**Kick-off: external SAS adapter for low-profile slots**

Storage integrators want to hang drive enclosures on our servers, and many of those machines take only low-profile cards. We will make a plug-in host bus adapter: a PCIe 3.0 x8 card with two miniSAS HD ports, each of four 12 Gb/s lanes. Plan for 10,000 a year.

It must fit:
- PCIe CEM, low profile: card 68.9 mm high, parts up to 14.47 mm in front of the board and 2.67 mm behind, slots 20.32 mm apart.
- No more than 145 mm into the host from the bracket's outer face. A drive bay lies beyond.
- SFF-8644 plugs.
- The controller that our firmware group has chosen: 27 mm square, 2.3 mm high, with a 24 mm square lid. It takes 10 W at 0.9 V and may reach 105 °C.

It must bear:
- Inlet air of 0 to 55 °C. The air moves at 1.5 m/s in rack servers and is almost still in pedestal ones.
- 62 N to seat a plug, a 30 N pull on a latched cable, and 40 N sideways on a plug's tail.
- 40 g shocks in transit.

Further targets:
- FCC Part 15 class A with cables fitted.
- At most 15 W, all from the slot's 12 V.
- At most 130 g.
- Anything likely to wear out within five years can be changed at the bench without breaking the controller's thermal joint.
- Mechanical and cooling parts for 12 dollars a card, tooling included.

We place, solder, press-fit and test boards in house. Our suppliers cover cable assemblies, turned parts, castings, mouldings, machining, sheet metal, extrusions, springs, gaskets, die-cutting, plating, printing and bare boards.

The designer's answer:

**What the slot leaves for cooling**

The height over the board decides most of this card. Of the 14.47 mm allowed, the controller takes 2.3, a thermal pad 0.3 and a 3 mm sink base the next slice. That leaves 8.87 mm for everything that moves heat into the air. The controller may run 50 K above 55 °C air at 10 W, so chip to air must stay under 5 K/W.

**Two ports side by side**

Stacked ports would keep the board's end free, but two cages of 12.44 mm make 24.9 mm, far over the limit. The ports therefore lie side by side, 20 mm apart. Their cages end 31.75 mm along the board. The controller and its sink come next, and the core supply sits at the far end, so the board is 127.6 mm long.

**Ten watts in still air**

A plain finned sink has nothing to wear out, so I size it first, at the brief's limits. With the longest board, about 90 x 55 mm is left between ports and supply. In still air the fins must stand some 7 mm apart, so eight fit: 8 x 2 x 8.9 x 90 plus the base gives 17,800 mm². At a generous 10 W/m²K, 10 W needs 56 K, before any loss in the pad. That fails in a pedestal server, so the card gets a fan.

A fan standing on the fins does not fit. This one is 8.4 mm high from its seat to its hub, which would leave 0.47 mm for fins. It sits in a 39 mm pocket among them instead. Air enters the open face, strikes the pocket floor and leaves between the fins and through 2 mm cross cuts. At half its free flow of 2.4 l/s, 10 W warms the air by about 8 K.

The impeller is 37 mm across, with 1 mm at the tips. Its blades start 2.2 mm above the floor. Screw heads and lead channel reach 1.6 mm, so 0.6 mm stays clear.

**Aluminium for the sink**

Copper spreads heat better, but the 58 x 49.6 x 3 mm base alone would add over 50 g to a card of about 100 g and break the 130 g limit. Aluminium 6063-T6 also extrudes with the fins in place. There are 13 fins at 2.82 mm pitch, running the way the host's air moves. Milling them from solid would work against the cost aim.

**Clamping the sink**

Screws pulled down to a stop would make the pad absorb every height error. Four sprung nylon push pins keep the force nearly constant. Each spring has 0.5 mm wire on a 4 mm mean diameter with 3.25 active coils: 70,000 x 0.5⁴ / (8 x 4³ x 3.25) = 2.6 N/mm. Pressed from 7.6 to 5 mm it gives 6.8 N, so the four give 27 N. Sink and fan weigh about 40 g, and a 40 g shock pulls them with 16 N, so the sink stays on the chip. The barbs reach 2.4 mm behind the board, inside the 2.67 allowed.

**A fan that comes out alone**

The fan is the part that wears. Its moulded base takes three M2 screws into the pocket floor. At the screws' radius the gaps between the blades are about 3.9 mm and the heads 3.5 mm, so a driver reaches each screw once the impeller is turned. The lead runs in a roofed channel under the base and drops through a 7 mm hole to a header beside the chip. The plug comes out through that hole while the sink stays clamped.

**Holding the ports against the cable**

The cages are folded from 0.25 mm nickel silver, which solders well. Press-fit legs alone would resist lifting only by friction. Each cage therefore has six legs pressed into plated holes and four feet soldered to earth pads. A 30 N pull bears on the roof strip between a latch window and the mouth, 0.9 mm long. If one window takes it all, the shear is 30 / (2 x 0.9 x 0.25) = 67 MPa.

**Closing the gap round each cage**

A bare gap round the ports would leak at these data rates, and the window can sit about 0.2 mm off. A 0.05 mm stainless spring with 16 bowed fingers is soldered round each cage mouth. The bracket's window presses the fingers in by 0.26 mm, with about 0.65 N each. The lower fingers reach 1.55 mm past the board's end, so the board has bays 2.1 mm deep there. The bracket's vents are 3 mm across corners, a seventeenth of the 50 mm wavelength at 6 GHz.

**The bracket**

It is 0.86 mm HC260LA, a high-yield steel, to PCIe CEM. Two tabs reach behind the board and take M3 screws. The sheet alone would hold 1.7 turns of thread, so collars drawn 1 mm deep bring the engagement to 1.86 mm. The screws end 2.43 mm behind the board. The flange's ear stops 0.3 mm short of the plane of the next card's tab.

**Feeding the controller**

10 W at 0.9 V is 11 A. A linear regulator would draw that current at 12 V, or 133 W. A switching converter with a 1 µH inductor and a polymer capacitor keeps the card at about 13 W: 10 for the controller, 1 for the fan and 2 for losses and small parts.

**Processes at 10,000 a year**

Cages, brackets and shield springs come off progressive dies, so each is one sheet thickness with bends that a die can make. The sink is sawn from an extrusion, then milled, drilled, cross-cut and anodised. Impeller and fan base are moulded in flame-retardant PBT with 30% glass. The blades do not overlap along the axis, so two mould halves suffice. Pad and label are die-cut, and the pin springs are coiled. The board is eight-layer FR4.

Controller, receptacles, supply parts, headers, push pins, screws and the complete fan motor are bought.

**Order of assembly**

1. Place and solder the electronic parts, then press in the receptacles.
2. Solder a shield spring to each cage, press the cages in over the receptacles and solder their feet.
3. Stick the pad to the sink, fit springs and pins, and push the sink home.
4. Bond the motor into the fan base and the impeller to the motor's cup, balance the fan, plug it in through the hole and screw it down.
5. Slide the bracket over the ports and screw it on. Test, then label.

**Check against the brief**

- **Envelope:** met at nominal sizes; in front, not yet shown with tolerances. The board is 68.9 mm high, and hub and fins stand 14.0 mm in front, where I guess that tolerances use 0.3 of the 0.47 mm left. Those of package, pad, sink and fan must be added up before release. Behind, the bracket screws reach 2.43 mm at their nominal length, but a screw 0.24 mm over length would use up the limit, and a thin board would then break it. The screws are therefore ordered with 4.0 mm as their greatest length; behind a board 10% thin they reach 4.0 - 1.41 = 2.59 mm.
- **Depth into the host:** met, 129.5 mm.
- **Ports and host link:** the openings and the card edge follow the standards; the lanes' speed is to be tested. Eight PCIe lanes carry 64 Gb/s against 96 for both ports, so the slot sets the limit.
- **Controller temperature:** to be tested. I estimate 3.2 K/W, or 87 °C. A card in the next slot may leave only 2.1 mm over the fan, so that case needs its own test.
- **Plug push, 62 N:** to be tested. I estimate 195 MPa at the notch under the bracket's flange. Mild steel typically yields at 200 but may do so at 140, so the bracket is pressed from HC260LA, with a guaranteed yield of 260 MPa, for a margin of 260 / 195 = 1.3. Of the card's margins of strength, only that of the shield fingers is thinner, and the collars are harder to draw in this steel.
- **Cable pull and side load:** to be tested.
- **Shock:** the clamp holds by the sum above with new pins. Creep of the warm nylon isn't in that sum; to be tested with heat-aged pins too.
- **Emissions:** to be tested. A shield finger on the near side of an offset window works close to its elastic limit, so the steel's temper must be chosen to suit the stress there before the die is ordered.
- **Power:** about 13 W by the sum above, with passive cables; to be measured.
- **Mass:** about 100 g, estimated; to be weighed.
- **Changing the fan:** met by the layout.
- **Cost:** not costed; parts and tooling have still to be priced against the 12 dollars. The extruded sink, stamped cages, push pins and bought motor serve it.

Two hazards stay open. The card cannot run at full load without its fan. A timer on the tachometer's line must therefore switch the core supply off once the fan has stood still for 5 s; it isn't in the model yet. The sink's 28 g take up 25 J/K, so 10 W warm it by about 2 K in that time, and the controller ends near 89 °C, under its 105 °C. The supply stays off until the slot's power is cycled; the host then loses its drives until the fan is changed. We must ask the integrators whether they can accept that; their answer isn't in yet. The fan screws end only 0.5 mm above the sink's underside, so longer ones must never be fitted, and each spare fan must come with its own three.

design.py (build123d, millimetres) builds the pieces and their assembly, and ends with product, the parts list, where each made piece names the folder of its shop programs. Its other words: bodies: what moves as one, the first standing still; joins: how the copies of a body hold; joints: a tree, each at 0 in the pose drawn; flexible: thin and springy; cables: drawn only; order: each copy with the way it comes from, and how far; show: about six seconds of the product at work; stands: false if it is held, hung or bolted down; mounted: what a wall, door or bench holds; part_of: the larger machine; yearly: how many are made in a year; spec: the ratings, loads, sizes and flows of such a product; tools: tool points with their payload.

FILE: design.py
"""Low-profile PCIe x8 host bus adapter with two miniSAS HD ports and a fan-cooled controller."""
from math import cos, degrees, radians, sin, tan

from build123d import *

# Card frame: x from the board's bracket end, y up from the finger tips, z out of the component side.

# Board: PCIe CEM, low profile, x8
BOARD_L, BOARD_H, BOARD_T, BOARD_R = 127.6, 68.9, 1.57, 1.8
KEY_X, KEY_W, KEY_H = 57.15, 1.9, 8.4
EDGE_X0, EDGE_X1, EDGE_CHAMFER = KEY_X - 12.15, KEY_X + 39.15, 0.5
SHOULDER_Y, LOBE_Y, LOBE_W = 12.75, 4.5, 15
BLOCK_X0, BLOCK_X1 = EDGE_X0 - 11.65, EDGE_X0 - 3.65  # tab that keeps the card out of a PCI slot
BEVEL, BEVEL_L = 20, 1.1
MOUNT_X, MOUNT_YS, MOUNT_HOLE = 7.5, (8.95, 63.35), 3.2
BAY_L, BAY_W, BAY_R = 2.1, 11.2, 0.8  # room under each cage for its lower shield fingers

# Bracket: PCIe CEM, low profile
SHEET, SHEET_R = 0.86, 0.5
FACE_X = KEY_X - 59.05
BRACKET_H, BRACKET_W, BRACKET_Z0, FLANGE_Y = 79.2, 18.42, -1.27, 68.05
BRACKET_Z1, TIP_Y = BRACKET_Z0 + BRACKET_W, FLANGE_Y - BRACKET_H
TONGUE_L, TONGUE_STEP, TONGUE_R, KICK_L, KICK = 7.74, 4.11, 1.9, 5.07, 5
FLANGE_L, FLANGE_DROP, CORNER_R = 11.84, 3.9, 1.27
SLOT_PITCH, NEST_GAP = 20.32, 0.3  # the flange's ear stops short of the next card's tab
FLANGE_Z0, FLANGE_Z1 = BRACKET_Z0 + 3.17, SLOT_PITCH - SHEET - NEST_GAP
SLOT_X, SLOT_Z, SLOT_W = FACE_X - 6.35, 16.5, 4.42  # for the chassis screw
DIMPLE_X, DIMPLE_Z, DIMPLE_D, DIMPLE_H = FACE_X - 7.6, 5.5, 1.2, 0.6
TAB_L, TAB_W, RELIEF, NOTCH_R = 12.57, 6.4, 1, 0.95  # tabs narrow enough for a round notch under the flange
MOUNT_THREAD, MOUNT_COLLAR = 3, 1  # tapped collars
RIB_Y0, RIB_Y1, RIB_W = 6.25, 62.5, 3.5
VENT_AF, VENT_ROW, VENT_PITCH, VENT_FIELD = 2.6, 4, 4.6, 22  # honeycomb vents between and beside the ports

# Ports: SFF-8644
PORT_W, PORT_H = 10.75, 11.94
PORT_X, PORT_YS = -7.15, (26.45, 46.45)
CAGE_T, CAGE_L = 0.25, 38.9
CAGE_W, CAGE_H = PORT_W + 2 * CAGE_T, PORT_H + 2 * CAGE_T
LATCH_X, LATCH_PITCH, LATCH_L, LATCH_W = 1.65, 8, 1.5, 1.3  # windows for the plug's latch
FLOORS, SEAM = ((0, 9.4), (15.8, 23)), 0.05  # floor flaps, from and to
RUNNER_L, RUNNER_W = FLOORS[1][0] - CAGE_T, 4.8  # the front floor runs on as a tongue, which carries the plug onto the rear one
DOVETAIL_XS, DOVETAIL_NECK, DOVETAIL_HEAD, DOVETAIL_H = (2.4, 6.8, 19.4), 1.6, 2.4, 1.2  # they lock the floor's seam
FOOT_XS, FOOT_L, FOOT_W = (11.8, 25.4), 3.5, 1.5  # soldered to earth pads: they hold the cage down against the cable
BRIDGES, BRIDGE_Z, BRIDGE_W, BRIDGE_H = ((11.7, 3.3), (14.9, 2.1), (18.3, 3.7), (29.7, 2.4)), 10, 1.5, 0.35
EAR_L, EAR_Z0, EAR_Z1 = 3.7, 1, 11
SKIRT_Z = 2 * CAGE_T  # lower edge of the walls between the flaps
LEG_XS, LEG_HOLE = (14.7, 30, 36), 1  # eye-of-the-needle legs, 0.2 wider than their plated holes
LEG_SIDE = ((0.75, SKIRT_Z), (0.75, 0), (0.48, 0), (0.6, -0.7), (0.6, -1.1), (0.25, -2.4))  # half width and height from shoulder to tip
EYE_Z, EYE_L, EYE_W = -0.9, 1.4, 0.4
COLLAR_T, COLLAR_R, BAND_L = 0.05, 2 * CAGE_T, 2.8
FINGER_W, FINGER_PITCH, FINGER_COUNT = 2.3, 2.5, 4
FINGER_ROOT, FINGER_CREST, FINGER_SLOPE = 2.9, 5.8, 5
FINGER_TIP = 2 * FINGER_CREST - FINGER_ROOT  # each finger is a bow whose tip slides on the cage
FINGER_PRELOAD = 5  # degrees that the bracket's window flattens both slopes: 0.26 and 0.65 N at the crest
FINGER_OFFSETS = [(k - (FINGER_COUNT - 1) / 2) * FINGER_PITCH for k in range(FINGER_COUNT)]
FINGER_BOW = (FINGER_CREST - FINGER_ROOT) * tan(radians(FINGER_SLOPE))
WINDOW_W, WINDOW_H = (size + 2 * (COLLAR_T + FINGER_BOW) for size in (CAGE_W, CAGE_H))
SOCKET_L, SOCKET_PLAY = 14, 0.1  # receptacle, which backs the cage's walls and roof
SOCKET_X = CAGE_L - CAGE_T - SOCKET_PLAY - SOCKET_L
SNOUT_L, SNOUT_W, SNOUT_H = 3.6, 8.95, 7.6  # the plug's shell slides over it
CARD_W, CARD_T, CARD_DEPTH, CARD_ZS = 7.85, 1.2, 6, (3.2, 7.2)  # slots for the plug's paddle cards
TAIL_XS, TAIL_COUNT, TAIL_PITCH = (37.5, 34.5, 31.5, 28.5), 9, 1.15  # rows of compliant tails
TAIL_D, TAIL_HOLE, TAIL_L = 0.44, 0.35, 1.5

# Controller and heat sink
SINK_X, SINK_Y = 76.4, 40.4
CHIP, CHIP_H, CHIP_LID, LID_H = 27, 2.3, 24, 0.8
PAD_T, PAD_R = 0.3, 1
SINK_Z = BOARD_T + CHIP_H + PAD_T
SINK_L, SINK_W, SINK_BASE = 58, 49.6, 3
FIN_COUNT, FIN_PITCH, FIN_H, FIN_ROOT, FIN_TIP = 13, 2.82, 8.4, 1.2, 0.9  # tips as thin as a die extrudes them
CUT_COUNT, CUT_PITCH, CUT_W = 9, 6, 2
POCKET_D = 39
FLOOR_Z = SINK_Z + SINK_BASE
PIN_PITCH, PIN_HOLE, PIN_D, PIN_HEAD, PIN_HEAD_H = 41.7, 3.2, 3, 5.7, 1.3
BARB_W, BARB_L, BARB_TAPER, SLIT_ROOT, SLIT_MOUTH = 4, 2.4, 15, 0.8, 1.6
SPRING_D, SPRING_WIRE, SPRING_L, SPRING_FREE = 4.5, 0.5, 5, 7.6

# Fan, heights from the pocket's floor; hub and fins stand 14 over the board, of the 14.47 that PCIe CEM allows
FAN_D, HUB_D, HUB_WALL, HUB_Z0, HUB_Z1, HUB_DRAFT = 37, 17, 1, 2.2, 8.4, 0.5
BLADE_COUNT, BLADE_SPAN, BLADE_T = 9, (8, 13, 19), (1.15, 1.35, 1.7)  # radius and width at root, middle and tip
BLADE_SECTIONS = ((HUB_Z0, (5, 7.5, 15)), (5.1, (12, 14.5, 25.5)), (7.9, (23, 24, 38)))  # height; angles at root, middle, tip
BASE_T, BASE_D, ARM_W, ARM_ANGLES, SCREW_R = 1, 22.4, 4.8, (45, 180, 315), 16
BAR_X, BAR_W, GUARD_R, GUARD_W = 12.6, 3.8, 17.2, 2
AIRWAY_ANGLES, AIRWAY_R, AIRWAY_L, AIRWAY_W = (0, 110, 160), 9, 3, 4
FAN_THREAD, EAR_HOLE, FAN_SCREW_L, FAN_SCREW_HEAD, FAN_SCREW_HEAD_H = 2, 2.2, 3.5, 3.5, 0.6  # the heads pass between the blades
TUBE_D, DRIVER_D, DRIVER_T, STATOR_D, SHAFT_D, CUP_D = 5, 15, 0.8, 11, 2, 15  # motor
CLIP_D, CLIP_T, END_PLAY = 3, 0.3, 0.1  # the motor's circlip locks its shaft behind the bearings
BOSS_D, BOSS_H, LEAD_IN = 7.6, 2.4, 0.3  # seat of the bearing tube
BOND_PLAY = 0.1  # tube and cup slide into their moulded bores and are bonded there
LEAD_ANGLE, LEAD_R, LEAD_HOLE, HATCH_D = 100, 16.5, 7, 7.4  # the fan is plugged in through this hole, which its base then covers
CORE_D, CORE_COLOURS = 0.6, ("black", "red", "yellow")  # ribbon lead: earth, 12 V and tachometer
DUCT_R0, DUCT_R1, DUCT_W, DUCT_H, DUCT_WALL = 7.8, 18.5, 1.8, 0.7, 0.9  # it grips the lead and roofs it under the blades
PASS_L, PASS_W = 2.6, 5.4  # opening under the driver board that passes the plug
LEAD_FOLD = ((16, 0.3, 0), (19.4, -2, 90), (18, -3.6, 180), (15.4, -2, 180), (14.1, -3.3, 90))  # radius, height and dip of the slack
HEADER_W, HEADER_L, HEADER_H, HEADER_SHIFT = 5.4, 4.5, 1.55, 1  # the fan's header, under that hole
PLUG_W, PLUG_L, PLUG_H, LEAD_PITCH = 4.4, 3.6, 1.1, 1.2

# Large parts of the core supply, and the label
COIL_X, COIL_Y, COIL_W, COIL_L, COIL_H = 114.5, 35.6, 12.6, 13.4, 6.5
CAN_X, CAN_Y, CAN_D, CAN_H = 111.9, 24.4, 6.3, 5.9  # set off the header for the placing nozzle
LABEL_X, LABEL_Y, LABEL_L, LABEL_W, LABEL_R, LABEL_T = 78.6, 11, 33, 5, 0.5, 0.1

BOTTOM = (Align.CENTER, Align.CENTER, Align.MIN)
TOP = (Align.CENTER, Align.CENTER, Align.MAX)


def polar(radius, angle):
    return radius * cos(radians(angle)), radius * sin(radians(angle))


PIN_PLACES = [(sx * PIN_PITCH / 2, sy * PIN_PITCH / 2) for sx in (-1, 1) for sy in (-1, 1)]
LEAD_PLACE = polar(LEAD_R, LEAD_ANGLE)
PLUG_X, PLUG_Y = SINK_X + LEAD_PLACE[0], SINK_Y + LEAD_PLACE[1] + HEADER_SHIFT
SCREW_PLACES = [polar(SCREW_R, angle) for angle in ARM_ANGLES]
LEGS = [(x, side * (PORT_W + CAGE_T) / 2) for x in LEG_XS for side in (-1, 1)]
FEET = [(x, side * (CAGE_W + FOOT_W) / 2) for x in FOOT_XS for side in (-1, 1)]
DOVETAIL = [(-DOVETAIL_NECK / 2, 0), (-DOVETAIL_HEAD / 2, DOVETAIL_H), (DOVETAIL_HEAD / 2, DOVETAIL_H), (DOVETAIL_NECK / 2, 0)]
SEAM_LINE = [(0, 0), *[(x + dx, y) for x in DOVETAIL_XS for dx, y in DOVETAIL], (FLOORS[-1][1], 0)]
LEG_OUTLINE = [(-w, z) for w, z in LEG_SIDE] + [*reversed(LEG_SIDE)]
PORT_Z = BOARD_T + CAGE_H / 2
VENT_Y = sum(PORT_YS) / 2
VENTS = [(VENT_Y, PORT_Z + row * VENT_ROW) for row in (-1, 0, 1)] + [
    (VENT_Y + side * VENT_FIELD + step * VENT_PITCH / 2, PORT_Z + row * VENT_ROW)
    for side in (-1, 1) for step, row in ((0, -1), (-1, 0), (1, 0), (0, 1))]
TAILS = [(x, (k - TAIL_COUNT // 2) * TAIL_PITCH) for x in TAIL_XS for k in range(TAIL_COUNT)]

# Outlines: x, y and the corner's radius
BOARD_OUTLINE = [
    (0, LOBE_Y, BOARD_R), (LOBE_W, LOBE_Y, BOARD_R), (LOBE_W, SHOULDER_Y, BOARD_R), (BLOCK_X0, SHOULDER_Y, BOARD_R),
    (BLOCK_X0, LOBE_Y, BOARD_R), (BLOCK_X1, LOBE_Y, BOARD_R), (BLOCK_X1, SHOULDER_Y, BOARD_R), (EDGE_X0, SHOULDER_Y, BOARD_R),
    (EDGE_X0, EDGE_CHAMFER, 0), (EDGE_X0 + EDGE_CHAMFER, 0, 0),
    (KEY_X - KEY_W / 2 - EDGE_CHAMFER, 0, 0), (KEY_X - KEY_W / 2, EDGE_CHAMFER, 0), (KEY_X - KEY_W / 2, KEY_H, 0.9),
    (KEY_X + KEY_W / 2, KEY_H, 0.9), (KEY_X + KEY_W / 2, EDGE_CHAMFER, 0), (KEY_X + KEY_W / 2 + EDGE_CHAMFER, 0, 0),
    (EDGE_X1 - EDGE_CHAMFER, 0, 0), (EDGE_X1, EDGE_CHAMFER, 0), (EDGE_X1, SHOULDER_Y, 0.5),
    (BOARD_L, SHOULDER_Y, BOARD_R), (BOARD_L, BOARD_H, BOARD_R), (0, BOARD_H, BOARD_R),
    *[(x, y + side * BAY_W / 2, BAY_R) for y in PORT_YS[::-1] for x, side in ((0, 1), (BAY_L, 1), (BAY_L, -1), (0, -1))]]


def rounded(corners):
    """A face from corners that each have a radius of their own."""
    with BuildSketch() as sketch:
        Polygon(*[corner[:2] for corner in corners], align=None)
        for x, y, radius in corners:
            if radius:
                fillet(sketch.vertices().sort_by_distance((x, y, 0))[0], radius)
    return sketch.sketch


def bent(points, thickness, radius):
    """The section of a bent strip, from its middle line and inside radius."""
    with BuildSketch() as sketch:
        with BuildLine():
            FilletPolyline(*points, radius=radius + thickness / 2)
        trace(line_width=thickness)
    return sketch.sketch


def make_board():
    with BuildPart() as board:
        with BuildSketch():
            add(rounded(BOARD_OUTLINE))
            with Locations(*[(MOUNT_X, y) for y in MOUNT_YS]):
                Circle(MOUNT_HOLE / 2, mode=Mode.SUBTRACT)
            with Locations((SINK_X, SINK_Y)), Locations(*PIN_PLACES):
                Circle(PIN_HOLE / 2, mode=Mode.SUBTRACT)
            for places, diameter in ((LEGS, LEG_HOLE), (TAILS, TAIL_HOLE)):
                with Locations(*[(PORT_X, y) for y in PORT_YS]), Locations(*places):
                    Circle(diameter / 2, mode=Mode.SUBTRACT)
        extrude(amount=BOARD_T)
        # Lead-in bevels at the fingers
        with BuildSketch(Plane.YZ):
            drop = BEVEL_L * tan(radians(BEVEL))
            Polygon((0, 0), (BEVEL_L, 0), (0, drop), align=None)
            Polygon((0, BOARD_T), (0, BOARD_T - drop), (BEVEL_L, BOARD_T), align=None)
        extrude(amount=BOARD_L, mode=Mode.SUBTRACT)
    return board.part


def bracket_face(top):
    """Corners of the bracket's face in y and z, with the reliefs beside its bends."""
    z0, z1, tongue_y, nick = BRACKET_Z0, BRACKET_Z1, TIP_Y + TONGUE_L, 0.45
    low, high = MOUNT_YS
    rib_foot = z1 - SHEET - SHEET_R
    tab_z, rib_z = SHEET_R + RELIEF / 2, rib_foot - RELIEF / 2
    return [
        (TIP_Y, z1 - TONGUE_STEP, TONGUE_R), (TIP_Y, z0 + TONGUE_STEP, TONGUE_R), (tongue_y, z0 + TONGUE_STEP, nick),
        (tongue_y + TONGUE_STEP, z0, nick), (low - TAB_W / 2 - RELIEF, z0, nick), (low - TAB_W / 2 - RELIEF, tab_z, nick),
        (low - TAB_W / 2, tab_z, nick), (low - TAB_W / 2, SHEET_R, 0), (low + TAB_W / 2, SHEET_R, 0), (low + TAB_W / 2, tab_z, nick),
        (low + TAB_W / 2 + RELIEF, tab_z, nick), (low + TAB_W / 2 + RELIEF, z0, nick),
        (high - TAB_W / 2 - RELIEF, z0, nick), (high - TAB_W / 2 - RELIEF, tab_z, nick), (high - TAB_W / 2, tab_z, nick),
        (high - TAB_W / 2, SHEET_R, 0), (high + TAB_W / 2, SHEET_R, 0), (high + TAB_W / 2, FLANGE_Z0, NOTCH_R),
        (top, FLANGE_Z0, 0), (top, FLANGE_Z1, 0), (FLANGE_Y - FLANGE_DROP, FLANGE_Z1, CORNER_R),
        (FLANGE_Y - FLANGE_DROP, rib_z, nick), (RIB_Y1, rib_z, nick), (RIB_Y1, rib_foot, 0), (RIB_Y0, rib_foot, 0),
        (RIB_Y0, rib_z, nick), (RIB_Y0 - RELIEF, rib_z, nick), (RIB_Y0 - RELIEF, z1, nick),
        (tongue_y + TONGUE_STEP, z1, nick), (tongue_y, z1 - TONGUE_STEP, nick)]


def make_bracket():
    middle, flange_end = FACE_X + SHEET / 2, FACE_X - FLANGE_L
    kick_x, kick_y = polar(KICK_L, 270 - KICK)
    with BuildPart() as bracket:
        # Face, with the top flange and the kicked tongue
        with BuildSketch(Plane.XY.offset(BRACKET_Z0)):
            add(bent([(flange_end, FLANGE_Y + SHEET / 2), (middle, FLANGE_Y + SHEET / 2), (middle, TIP_Y + KICK_L),
                      (middle + kick_x, TIP_Y + KICK_L + kick_y)], SHEET, SHEET_R))
        extrude(amount=FLANGE_Z1 - BRACKET_Z0)
        with BuildSketch(Plane.YZ):
            add(rounded(bracket_face(FLANGE_Y + 2 * SHEET)))
            with Locations(*[(y, PORT_Z) for y in PORT_YS]):
                RectangleRounded(WINDOW_W, WINDOW_H, SHEET_R, mode=Mode.SUBTRACT)
            with Locations(*VENTS):
                RegularPolygon(VENT_AF / 2, 6, major_radius=False, mode=Mode.SUBTRACT)
        extrude(amount=flange_end - 1, mode=Mode.INTERSECT)
        fillet(bracket.edges().filter_by(Axis.Y).group_by(Axis.X)[0], CORNER_R)
        # Slot for the chassis screw, and the earthing dimple
        with BuildSketch(Plane.XZ.offset(-FLANGE_Y)):
            with Locations((SLOT_X, SLOT_Z + SLOT_W)):
                SlotCenterToCenter(2 * SLOT_W, SLOT_W, rotation=90)
        extrude(amount=-SHEET, mode=Mode.SUBTRACT)
        for y, mode in ((FLANGE_Y, Mode.ADD), (FLANGE_Y + SHEET, Mode.SUBTRACT)):
            with Locations(Plane.XZ.offset(-y) * Pos(DIMPLE_X, DIMPLE_Z)):
                Cone(DIMPLE_D / 2 + DIMPLE_H, DIMPLE_D / 2, DIMPLE_H, align=BOTTOM, mode=mode)
        # Stiffening rib
        with BuildSketch(Plane.XZ.offset(-RIB_Y1)):
            add(bent([(middle, BRACKET_Z1 - 2), (middle, BRACKET_Z1 - SHEET / 2), (FACE_X + RIB_W, BRACKET_Z1 - SHEET / 2)], SHEET, SHEET_R))
        extrude(amount=RIB_Y1 - RIB_Y0)
        # Tabs behind the board, with tapped collars
        for y in MOUNT_YS:
            with BuildSketch(Plane.XZ.offset(-y)):
                add(bent([(middle, 1), (middle, -SHEET / 2), (FACE_X + TAB_L, -SHEET / 2)], SHEET, SHEET_R))
            extrude(amount=TAB_W / 2, both=True)
        fillet(bracket.edges().filter_by(Axis.Z).group_by(Axis.X)[-1], CORNER_R)
        with Locations(*[(MOUNT_X, y, 0) for y in MOUNT_YS]):
            Cylinder((MOUNT_THREAD + SHEET) / 2, SHEET + MOUNT_COLLAR, align=TOP)
            Cylinder(MOUNT_THREAD / 2, SHEET + MOUNT_COLLAR, align=TOP, mode=Mode.SUBTRACT)
    return bracket.part


def make_cage():
    """Origin: under the middle of the mouth, on the board."""
    t, wall_y, roof_z, back_x = CAGE_T, (PORT_W + CAGE_T) / 2, CAGE_H - CAGE_T / 2, CAGE_L - CAGE_T / 2
    with BuildPart() as cage:
        # Half the roof and one wall
        with BuildSketch(Plane.YZ):
            add(bent([(0, roof_z), (wall_y, roof_z), (wall_y, SKIRT_Z)], t, t))
        extrude(amount=CAGE_L - 3 * t)
        # Floor flaps fold in, feet fold out, legs run straight on
        flaps = [(x0, x1 - x0, 0) for x0, x1 in FLOORS] + [(x - FOOT_L / 2, FOOT_L, CAGE_W / 2 + FOOT_W) for x in FOOT_XS]
        for x, length, end_y in flaps:
            with BuildSketch(Plane.YZ.offset(x)):
                add(bent([(wall_y, 1), (wall_y, t / 2), (end_y, t / 2)], t, t))
            extrude(amount=length)
        with BuildSketch(Plane.XZ.offset(-wall_y)):
            with Locations(*[(x, 0) for x in LEG_XS]):
                Polygon(*LEG_OUTLINE, align=None)
            with Locations(*[(x, EYE_Z) for x in LEG_XS]):
                SlotOverall(EYE_L, EYE_W, rotation=90, mode=Mode.SUBTRACT)
        extrude(amount=t / 2, both=True)
        # Bridges on the wall
        for y, mode in ((CAGE_W / 2, Mode.ADD), (PORT_W / 2, Mode.SUBTRACT)):
            with BuildSketch(Plane.XY.offset(BRIDGE_Z)):
                for x, length in BRIDGES:
                    with Locations((x, y + BRIDGE_H / 2)):
                        Trapezoid(length, BRIDGE_H, 45)
            extrude(amount=BRIDGE_W / 2, both=True, mode=mode)
        # Back wall, whose ear folds round the side and is spot-welded to it
        with BuildSketch(Plane.XZ):
            add(bent([(CAGE_L - 1, roof_z), (back_x, roof_z), (back_x, t)], t, t))
        extrude(amount=-(PORT_W / 2 - 2 * t))
        with BuildSketch(Plane.XY.offset(EAR_Z0)):
            add(bent([(back_x, 0), (back_x, wall_y + t), (CAGE_L - EAR_L, wall_y + t)], t, t))
        extrude(amount=EAR_Z1 - EAR_Z0)
        with Locations((LATCH_X, LATCH_PITCH / 2, CAGE_H)):
            Box(LATCH_L, LATCH_W, 1, mode=Mode.SUBTRACT)
        mirror(about=Plane.XZ)
        # The floor's runner, and the dovetailed seam along it
        Box(RUNNER_L, RUNNER_W, t, align=(Align.MIN, Align.CENTER, Align.MIN))
        with BuildSketch():
            with BuildLine():
                offset(Polyline(*SEAM_LINE), SEAM / 2, kind=Kind.INTERSECTION)
            make_face()
        extrude(amount=t, mode=Mode.SUBTRACT)
    return cage.part

def make_collar():
    """Shield fingers round the cage's mouth, drawn as the bracket presses them; origin on the port's axis."""
    t, y, z = COLLAR_T, (CAGE_W + COLLAR_T) / 2, (CAGE_H + COLLAR_T) / 2
    with BuildPart() as collar:
        with BuildSketch(Plane.YZ):
            add(bent([(SEAM / 2, -z), (y, -z), (y, z), (-y, z), (-y, -z), (-SEAM / 2, -z)], t, COLLAR_R))
        extrude(amount=BAND_L)
        for turn, out in ((0, y), (90, z), (180, y), (270, z)):
            for along in FINGER_OFFSETS:
                with BuildSketch(Plane.XY.rotated((turn, 0, 0)).offset(along)):
                    add(bent([(BAND_L, out), (FINGER_ROOT, out), (FINGER_CREST, out + FINGER_BOW), (FINGER_TIP, out)], t, COLLAR_R))
                extrude(amount=FINGER_W / 2, both=True)
        with Locations((LATCH_X, LATCH_PITCH / 2, z), (LATCH_X, -LATCH_PITCH / 2, z)):
            Box(LATCH_L, LATCH_W, 1, mode=Mode.SUBTRACT)
    return collar.part

def make_receptacle():
    """SFF-8644 right-angle receptacle, in the cage's frame."""
    with BuildPart() as receptacle:
        with Locations((SOCKET_X + (SNOUT_L + SOCKET_L) / 2, 0, 0)):
            Box(SOCKET_L - SNOUT_L, PORT_W - 2 * SOCKET_PLAY, CAGE_H - CAGE_T - SOCKET_PLAY, align=BOTTOM)
        with Locations((SOCKET_X + SNOUT_L / 2, 0, sum(CARD_ZS) / 2)):
            Box(SNOUT_L, SNOUT_W, SNOUT_H)
        with Locations(*[(SOCKET_X + CARD_DEPTH / 2, 0, z) for z in CARD_ZS]):
            Box(CARD_DEPTH, CARD_W, CARD_T, mode=Mode.SUBTRACT)
        chamfer(receptacle.faces().sort_by(Axis.X)[0].edges() + receptacle.faces().sort_by(Axis.Z)[-1].edges(), 0.2)
        with Locations(*TAILS):
            Cylinder(TAIL_D / 2, TAIL_L, align=TOP)
    return receptacle.part


def make_controller():
    """Lidded ball-grid package; its balls lie within the substrate's height"""
    with BuildPart() as chip:
        Box(CHIP, CHIP, CHIP_H - LID_H, align=BOTTOM)
        Box(CHIP_LID, CHIP_LID, CHIP_H, align=BOTTOM)
    return chip.part


def make_pad():
    with BuildPart() as pad:
        with BuildSketch():
            RectangleRounded(CHIP_LID, CHIP_LID, PAD_R)
        extrude(amount=PAD_T)
    return pad.part


def sink_section():
    """The extruded profile: a base and tapered fins with round tips."""
    with BuildSketch() as section:
        Rectangle(SINK_W, SINK_BASE, align=(Align.CENTER, Align.MIN))
        with Locations((0, SINK_BASE)), GridLocations(FIN_PITCH, 0, FIN_COUNT, 1):
            Polygon((-FIN_ROOT / 2, 0), (FIN_ROOT / 2, 0), (FIN_TIP / 2, FIN_H), (-FIN_TIP / 2, FIN_H), align=None)
        fillet(section.vertices().group_by(Axis.Y)[-1], 0.4)
    return section.sketch


def make_sink():
    with BuildPart() as sink:
        with BuildSketch(Plane.YZ):
            add(sink_section())
        extrude(amount=SINK_L / 2, both=True)
        # Cross cuts and the fan's pocket
        with BuildSketch(Plane.XY.offset(SINK_BASE)):
            with GridLocations(CUT_PITCH, 0, CUT_COUNT, 1):
                Rectangle(CUT_W, SINK_W)
            Circle(POCKET_D / 2)
        extrude(amount=FIN_H, mode=Mode.SUBTRACT)
        for places, diameter in ((PIN_PLACES, PIN_HOLE), (SCREW_PLACES, FAN_THREAD), ([LEAD_PLACE], LEAD_HOLE)):
            with Locations(*places):
                Cylinder(diameter / 2, SINK_BASE, align=BOTTOM, mode=Mode.SUBTRACT)
    return sink.part


def make_push_pin():
    """Origin: where the barb bears on the back of the board."""
    neck = FLOOR_Z + SPRING_L
    with BuildPart() as pin:
        Cylinder(PIN_D / 2, neck, align=BOTTOM)
        with Locations((0, 0, neck)):
            Cylinder(PIN_HEAD / 2, PIN_HEAD_H, align=BOTTOM)
        fillet(pin.edges().sort_by(Axis.Z)[-1], 0.3)
        # The barbs stand out only the way that the slit lets them give
        with BuildSketch():
            SlotOverall(BARB_W, PIN_D)
        extrude(amount=-BARB_L, taper=BARB_TAPER)
        with BuildSketch(Plane.XZ):
            Polygon((-SLIT_MOUTH / 2, -BARB_L), (SLIT_MOUTH / 2, -BARB_L), (SLIT_ROOT / 2, SINK_Z), (-SLIT_ROOT / 2, SINK_Z), align=None)
        extrude(amount=PIN_D, both=True, mode=Mode.SUBTRACT)
    return pin.part


def make_spring():
    with BuildPart() as spring:
        Cylinder(SPRING_D / 2, SPRING_L, align=BOTTOM)
        Cylinder(SPRING_D / 2 - SPRING_WIRE, SPRING_L, align=BOTTOM, mode=Mode.SUBTRACT)
    return spring.part


def lead_duct(wall=0):
    """The lead's channel in the underside of the fan base; with a wall, its outside."""
    with BuildPart() as duct:
        with Locations(Rot(0, 0, LEAD_ANGLE) * Pos(DUCT_R0, 0)):
            Box(DUCT_R1 - DUCT_R0 + wall, DUCT_W + 2 * wall, DUCT_H + wall, align=(Align.MIN, Align.CENTER, Align.MIN))
    return duct.part


def make_fan_base():
    with BuildPart() as base:
        with BuildSketch():
            # Bar and guard that tie the two right-hand ears together
            Circle(GUARD_R + GUARD_W / 2)
            Circle(GUARD_R - GUARD_W / 2, mode=Mode.SUBTRACT)
            with Locations((BAR_X, 0)):
                Rectangle(BAR_W, 2 * BAR_X - BAR_W)
            Polygon((0, 0), polar(FAN_D, ARM_ANGLES[2]), polar(FAN_D, ARM_ANGLES[0]), align=None, mode=Mode.INTERSECT)
            Circle(BASE_D / 2)
            for angle in ARM_ANGLES:
                with Locations(polar(SCREW_R / 2, angle)):
                    SlotCenterToCenter(SCREW_R, ARM_W, rotation=angle)
            with Locations(LEAD_PLACE):
                Circle(HATCH_D / 2)
            with Locations(polar(DUCT_R0 - PASS_L / 2, LEAD_ANGLE)):
                Rectangle(PASS_L, PASS_W, rotation=LEAD_ANGLE, mode=Mode.SUBTRACT)
            for angle in AIRWAY_ANGLES:
                with Locations(polar(AIRWAY_R, angle)):
                    RectangleRounded(AIRWAY_L, AIRWAY_W, 0.5, rotation=angle, mode=Mode.SUBTRACT)
            with Locations(*SCREW_PLACES):
                Circle(EAR_HOLE / 2, mode=Mode.SUBTRACT)
        extrude(amount=BASE_T)
        add(lead_duct(DUCT_WALL))
        add(lead_duct(), mode=Mode.SUBTRACT)
        Cylinder(BOSS_D / 2, BOSS_H, align=BOTTOM)
        with Locations((0, 0, BOSS_H)):
            CounterSinkHole((TUBE_D + BOND_PLAY) / 2, (TUBE_D + BOND_PLAY) / 2 + LEAD_IN, counter_sink_angle=90)
    return base.part


def make_fan_screw():
    with BuildPart() as screw:
        Cylinder(FAN_THREAD / 2, FAN_SCREW_L, align=TOP)
        Cylinder(FAN_SCREW_HEAD / 2, FAN_SCREW_HEAD_H, align=BOTTOM)
        with BuildSketch(Plane.XY.offset(FAN_SCREW_HEAD_H)):
            Rectangle(2, 0.45)
            Rectangle(0.45, 2)
        extrude(amount=-0.5, mode=Mode.SUBTRACT)
    return screw.part


def make_stator():
    """Fixed part of the fan motor: bearing tube, driver board and windings. The driver board seats on the base and squares the axis."""
    top, bore, tube, recess = HUB_Z1 - HUB_WALL - 0.5 - END_PLAY, SHAFT_D / 2 + 0.02, TUBE_D / 2, BOSS_D / 2 + 0.2
    with BuildPart() as stator:
        with BuildSketch(Plane.XZ):
            Polygon((CLIP_D / 2 + 0.2, 0.2), (tube - LEAD_IN, 0.2), (tube, 0.2 + LEAD_IN), (tube, BOSS_H + 0.2), (recess, BOSS_H + 0.2), (recess, BASE_T),
                    (DRIVER_D / 2, BASE_T), (DRIVER_D / 2, BASE_T + DRIVER_T), (STATOR_D / 2, BASE_T + DRIVER_T), (STATOR_D / 2, top - 0.4),
                    (tube, top - 0.4), (tube, top), (bore, top), (bore, BASE_T + END_PLAY), (CLIP_D / 2 + 0.2, BASE_T + END_PLAY), align=None)
        revolve(axis=Axis.Z)
    return stator.part


def make_rotor():
    """Moving part of the fan motor: magnet cup, shaft and circlip."""
    top, inside, outside = HUB_Z1 - HUB_WALL, STATOR_D / 2 + 0.4, CUP_D / 2
    with BuildPart() as rotor:
        with BuildSketch(Plane.XZ):
            Polygon((0, CLIP_T), (SHAFT_D / 2, CLIP_T), (SHAFT_D / 2, top - 0.5), (inside, top - 0.5), (inside, HUB_Z0),
                    (outside, HUB_Z0), (outside, top - LEAD_IN), (outside - LEAD_IN, top), (0, top), align=None)
        revolve(axis=Axis.Z)
        with Locations((0, 0, BASE_T)):
            Cylinder(CLIP_D / 2, CLIP_T, align=TOP)
    return rotor.part


def blade_arc(angles, ahead=0):
    """Three points from root to tip, moved so many blade widths in the way of rotation."""
    return [polar(r, angle + degrees(ahead * width / r)) for r, width, angle in zip(BLADE_SPAN, BLADE_T, angles)]


def between(back, front):
    """The face between two arcs."""
    with BuildSketch() as sketch:
        with BuildLine():
            ThreePointArc(*back)
            Line(back[2], front[2])
            ThreePointArc(*front[::-1])
            Line(front[0], back[0])
        make_face()
    return sketch.sketch


def make_impeller():
    with BuildPart() as blade:
        for z, angles in BLADE_SECTIONS:
            with BuildSketch(Plane.XY.offset(z)):
                add(between(blade_arc(angles), blade_arc(angles, 1)))
        loft()
        Cylinder(FAN_D / 2, HUB_Z1, align=BOTTOM, mode=Mode.INTERSECT)
    with BuildPart() as impeller:
        with BuildSketch(Plane.XY.offset(HUB_Z0)):
            Circle(HUB_D / 2)
        extrude(amount=HUB_Z1 - HUB_Z0, taper=HUB_DRAFT)
        Cylinder((CUP_D + BOND_PLAY) / 2, HUB_Z1 - HUB_WALL, align=BOTTOM, mode=Mode.SUBTRACT)
        fillet(impeller.edges().filter_by(GeomType.CIRCLE).sort_by(Axis.Z)[-2:], 0.4)
        with PolarLocations(0, BLADE_COUNT):
            add(blade.part)
    return impeller.part


def make_mount_screw():
    """ISO 7045 M3 x 4."""
    with BuildPart() as screw:
        Cylinder(2.8, 2.4, align=BOTTOM)
        fillet(screw.edges().sort_by(Axis.Z)[-1], 1.3)
        Cylinder(MOUNT_THREAD / 2, 4, align=TOP)
        with BuildSketch(Plane.XY.offset(2.4)):
            Rectangle(3.2, 0.7)
            Rectangle(0.7, 3.2)
        extrude(amount=-1.4, mode=Mode.SUBTRACT)
    return screw.part


def make_inductor():
    with BuildPart() as inductor:
        with BuildSketch():
            RectangleRounded(COIL_W, COIL_L, 1)
        extrude(amount=COIL_H)
        fillet(inductor.faces().sort_by(Axis.Z)[-1].edges(), 0.4)
    return inductor.part


def make_capacitor():
    with BuildPart() as capacitor:
        Box(CAN_D + 0.3, CAN_D + 0.3, 0.8, align=BOTTOM)
        chamfer(capacitor.edges().filter_by(Axis.Z).group_by(Axis.X)[-1], 1.2)
        Cylinder(CAN_D / 2, CAN_H, align=BOTTOM)
        fillet(capacitor.edges().sort_by(Axis.Z)[-1], 0.4)
    return capacitor.part


def make_fan_header():
    """Low header, open at the top and toward the lead."""
    with BuildPart() as header:
        Box(HEADER_W, HEADER_L, HEADER_H, align=BOTTOM)
        with Locations((0, (PLUG_L - HEADER_L) / 2, HEADER_H)):
            Box(PLUG_W, PLUG_L, PLUG_H, align=TOP, mode=Mode.SUBTRACT)
        with Locations((0, 0, HEADER_H - PLUG_H)):
            Box(HEADER_W, PLUG_L / 2, PLUG_H / 2, align=BOTTOM, mode=Mode.SUBTRACT)
    return header.part


def make_fan_plug():
    """In the header's frame."""
    with BuildPart() as plug:
        with Locations((0, (PLUG_L - HEADER_L) / 2, HEADER_H)):
            Box(PLUG_W, PLUG_L, PLUG_H, align=TOP)
        # Barbs that catch in the header's side windows
        with BuildSketch(Plane.XZ), Locations((0, HEADER_H - 0.75 * PLUG_H)):
            Trapezoid(PLUG_W + 0.6, PLUG_H / 2, 60, rotation=180)
        extrude(amount=PLUG_L / 4 - 0.1, both=True)
    return plug.part


def make_label():
    with BuildPart() as label:
        with BuildSketch():
            RectangleRounded(LABEL_L, LABEL_W, LABEL_R)
        extrude(amount=LABEL_T)
    return label.part


CARD = Pos(0, 0, -TIP_Y) * Rot(90, 0, 0)
PORTS = [CARD * Pos(PORT_X, y, BOARD_T) for y in PORT_YS]
COOLER = CARD * Pos(SINK_X, SINK_Y, 0)
FAN = COOLER * Pos(0, 0, FLOOR_Z)
PLUG = CARD * Pos(PLUG_X, PLUG_Y, BOARD_T)

if __name__ == "__main__":
    cage, collar, receptacle = make_cage(), make_collar(), make_receptacle()
    push_pin, spring, fan_screw, mount_screw = make_push_pin(), make_spring(), make_fan_screw(), make_mount_screw()
    assembly = Compound(children=[
        CARD * make_board(),  # Board-1
        CARD * make_bracket(),  # Bracket-1
        *[CARD * Pos(MOUNT_X, y, BOARD_T) * mount_screw for y in MOUNT_YS],  # Bracket screw
        *[port * receptacle for port in PORTS],  # Receptacle
        *[port * cage for port in PORTS],  # Cage
        *[port * Pos(0, 0, CAGE_H / 2) * collar for port in PORTS],  # Shield spring
        COOLER * Pos(0, 0, BOARD_T) * make_controller(),  # Controller-1
        COOLER * Pos(0, 0, SINK_Z - PAD_T) * make_pad(),  # Thermal pad-1
        COOLER * Pos(0, 0, SINK_Z) * make_sink(),  # Heat sink-1
        *[COOLER * Pos(x, y, 0) * push_pin for x, y in PIN_PLACES],  # Push pin
        *[FAN * Pos(x, y, 0) * spring for x, y in PIN_PLACES],  # Pin spring
        FAN * make_fan_base(),  # Fan base-1
        *[FAN * Pos(x, y, BASE_T) * fan_screw for x, y in SCREW_PLACES],  # Fan screw
        FAN * make_stator(),  # Motor stator-1
        FAN * make_rotor(),  # Motor rotor-1
        FAN * make_impeller(),  # Impeller-1
        PLUG * make_fan_header(),  # Fan header-1
        PLUG * make_fan_plug(),  # Fan plug-1
        CARD * Pos(COIL_X, COIL_Y, BOARD_T) * make_inductor(),  # Inductor-1
        CARD * Pos(CAN_X, CAN_Y, BOARD_T) * make_capacitor(),  # Capacitor-1
        CARD * Pos(LABEL_X, LABEL_Y, BOARD_T) * make_label(),  # Label-1
    ])

FRONT = [0, -1, 0]
SOLDERED = ["Controller-1", "Inductor-1", "Capacitor-1", "Fan header-1"]
MOTOR = "brushless fan motor 15 x 7 with tachometer, shaft locked by a circlip, 12 V 1 W 7000 rpm 5 CFM 50 Pa"  # flow and pressure with this impeller


def copies(name, count):
    return [f"{name}-{k + 1}" for k in range(count)]


def point(frame, x, y, z):
    return list((frame * Pos(x, y, z)).position)


def fan_lead(side, colour):
    """One core: from under the driver board along the duct, and folded once in the sink's hole, so that the fan tips up to be plugged in."""
    way = ((DUCT_R0 - PASS_L / 2, BASE_T, 90), (DUCT_R0, DUCT_H / 2, 0), *LEAD_FOLD)
    places = [FAN * Rot(0, 0, LEAD_ANGLE) * Pos(r, -side * CORE_D, z) * Rot(0, dip, 0) for r, z, dip in way]
    places.append(PLUG * Pos(side * LEAD_PITCH, -HEADER_L / 2, HEADER_H - PLUG_H / 2) * Rot(0, 0, 90))
    return {"d": CORE_D, "finish": f"{colour} plastic", "through": [["card", list(place.position), list(place.x_axis.direction)] for place in places]}


product = {
    "name": "Dual-port miniSAS HD host bus adapter, PCIe x8 low profile",
    "yearly": 10000,
    "pieces": {
        "Board": {"folder": "board", "material": "FR4", "finish": "#1f5a32 plastic"},
        "Bracket": {"folder": "bracket", "material": "steel HC260LA", "finish": "nickel"},
        "Cage": {"folder": "cage", "material": "nickel silver", "finish": "nickel"},
        "Shield spring": {"folder": "shield_spring", "material": "stainless spring steel 301", "finish": "nickel", "flexible": True},
        "Heat sink": {"folder": "heat_sink", "material": "aluminium 6063-T6", "finish": "aluminium"},
        "Thermal pad": {"folder": "thermal_pad", "material": "silicone", "finish": "grey rubber"},  # ceramic-filled, 3 W/m K
        "Pin spring": {"folder": "pin_spring", "material": "stainless steel 304", "finish": "stainless steel"},
        "Fan base": {"folder": "fan_base", "material": "PBT-GF30 V0", "finish": "#6a6a6a plastic"},
        "Impeller": {"folder": "impeller", "material": "PBT-GF30 V0", "finish": "#262626 plastic"},
        "Label": {"folder": "label", "material": "PET", "finish": "#c4c4c8 plastic"},
        "Controller": {"bought": "SAS controller chip, BGA 27 x 27, 10 W", "finish": "nickel", "grams": 6},
        "Receptacle": {"bought": "SFF-8644 miniSAS HD receptacle, 36 press-fit contacts", "finish": "black plastic", "grams": 3},
        "Inductor": {"bought": "moulded power inductor 13 x 13 x 6.5, 1 uH 25 A", "finish": "#77726e plastic", "grams": 6},
        "Capacitor": {"bought": "aluminium polymer capacitor 6.3 x 5.9, 560 uF 2.5 V", "finish": "aluminium", "grams": 0.3},
        "Fan header": {"bought": "wire-to-board header, 3 pins at 1.2", "finish": "black plastic", "grams": 0.05},
        "Fan plug": {"bought": "crimped plug, 3 pins at 1.2", "finish": "white plastic", "grams": 0.03},
        "Motor stator": {"bought": MOTOR, "finish": "copper", "grams": 3},
        "Motor rotor": {"bought": MOTOR, "finish": "zinc steel", "grams": 3},
        "Push pin": {"bought": "nylon push pin 3 x 16", "material": "PA6", "finish": "#d8d8d8 plastic", "grams": 0.2, "flexible": True},
        "Bracket screw": {"bought": "ISO7045 M3x4"},  # ordered with a locking patch, and 4.0 long at most
        "Fan screw": {"bought": "wafer-head screw M2 x 3.5, cross recess, with locking patch", "material": "steel", "finish": "blackened steel",
                      "grams": 0.15, "threads": [{"male": True, "d": FAN_THREAD, "pitch": 0.4, "from": [0, 0, 0], "to": [0, 0, -FAN_SCREW_L]}]},
    },
    "bodies": {"card": [], "fan": ["Motor rotor-1", "Impeller-1"]},
    "joins": [
        *[[copy, "Board-1", "solder"] for copy in SOLDERED],
        ["Thermal pad-1", "Heat sink-1", "glue"], ["Label-1", "Board-1", "glue"],  # both are self-adhesive
        *[[copy, "Board-1", "press"] for copy in copies("Receptacle", 2) + copies("Cage", 2)],
        *[[cage, "Board-1", "solder"] for cage in copies("Cage", 2)],  # its four feet, by iron, after the legs are pressed in
        *[[spring, cage, "solder"] for spring, cage in zip(copies("Shield spring", 2), copies("Cage", 2))],  # the band, by reflow; both are nickel-plated
        *[[pin, "Board-1", "snap"] for pin in copies("Push pin", 4)],
        ["Motor stator-1", "Fan base-1", "glue"], ["Impeller-1", "Motor rotor-1", "glue"],  # toughened epoxy, good for 120 C
        ["Fan plug-1", "Fan header-1", "snap"],
    ],
    "joints": [{"name": "fan", "type": "hinge", "on": "card", "moves": "fan", "at": point(FAN, 0, 0, HUB_Z0), "axis": FRONT}],
    "cables": [fan_lead(side, colour) for side, colour in enumerate(CORE_COLOURS, -1)],
    "order": [
        {"put": ["Board-1"]},
        {"put": SOLDERED, "from": FRONT, "travel": 10},
        {"put": copies("Receptacle", 2), "from": FRONT, "travel": 10},
        *[step for k in (1, 2) for step in (
            {"group": f"port {k}", "steps": [{"put": [f"Cage-{k}"]}, {"put": [f"Shield spring-{k}"], "from": [-1, 0, 0], "travel": 15}]},
            {"put": [f"@port {k}"], "from": FRONT, "travel": 20})],
        {"group": "cooler", "steps": [
            {"put": ["Heat sink-1"]},
            {"put": ["Thermal pad-1"], "from": [0, 1, 0], "travel": 10},
            {"put": copies("Pin spring", 4), "from": FRONT, "travel": 15},
            {"put": copies("Push pin", 4), "from": FRONT, "travel": 25}]},
        {"put": ["@cooler"], "from": FRONT, "travel": 20},  # the pins' tips pilot it; it is clamped before any lead is near the chip
        {"group": "fan", "steps": [
            {"put": ["Fan base-1"]},
            {"put": ["Motor stator-1", "Motor rotor-1"], "from": FRONT, "travel": 10},
            {"put": ["Impeller-1"], "from": FRONT, "travel": 10}]},  # then balanced as a unit
        {"put": ["Fan plug-1"], "from": FRONT, "travel": 20},  # on the motor's lead, through the sink, with the fan tipped up beside the hole
        {"put": ["@fan"], "from": FRONT, "travel": 15},
        {"put": copies("Fan screw", 3), "from": FRONT, "travel": 15},  # each between two blades, with the impeller turned to suit
        {"put": ["Bracket-1"], "from": [-1, 0, 0], "travel": 25},
        {"put": copies("Bracket screw", 2), "from": FRONT, "travel": 20},
        {"put": ["Label-1"], "from": FRONT, "travel": 10},
    ],
    "show": [{"light": True, "seconds": 1}, {"move": {"fan": 2160}, "seconds": 5, "steady": True}],
    "stands": False,
    "mounted": ["Bracket-1"],
    "part_of": "storage server",
    "spec": {
        "mates": [["Board-1", "PCIe card"], ["Bracket-1", "PCIe bracket"], ["Cage-1", "SFF-8644 port"]],
        "swap": {"pull": [0, 0, 1], "grip": "Board-1", "tools": True},
        "air": {"in": [1, 0, 0], "watts": 13, "rise": 15, "inlet": 55},
        "loads": [{"on": "Receptacle-1", "newtons": 62, "way": [1, 0, 0]},
                  {"on": "Cage-2", "newtons": 30, "way": [-1, 0, 0], "at": point(PORTS[1], LATCH_X - LATCH_L / 2, LATCH_PITCH / 2, CAGE_H - CAGE_T / 2)}],
        "volts": 12, "watts": 13, "grams": 100,
    },
}
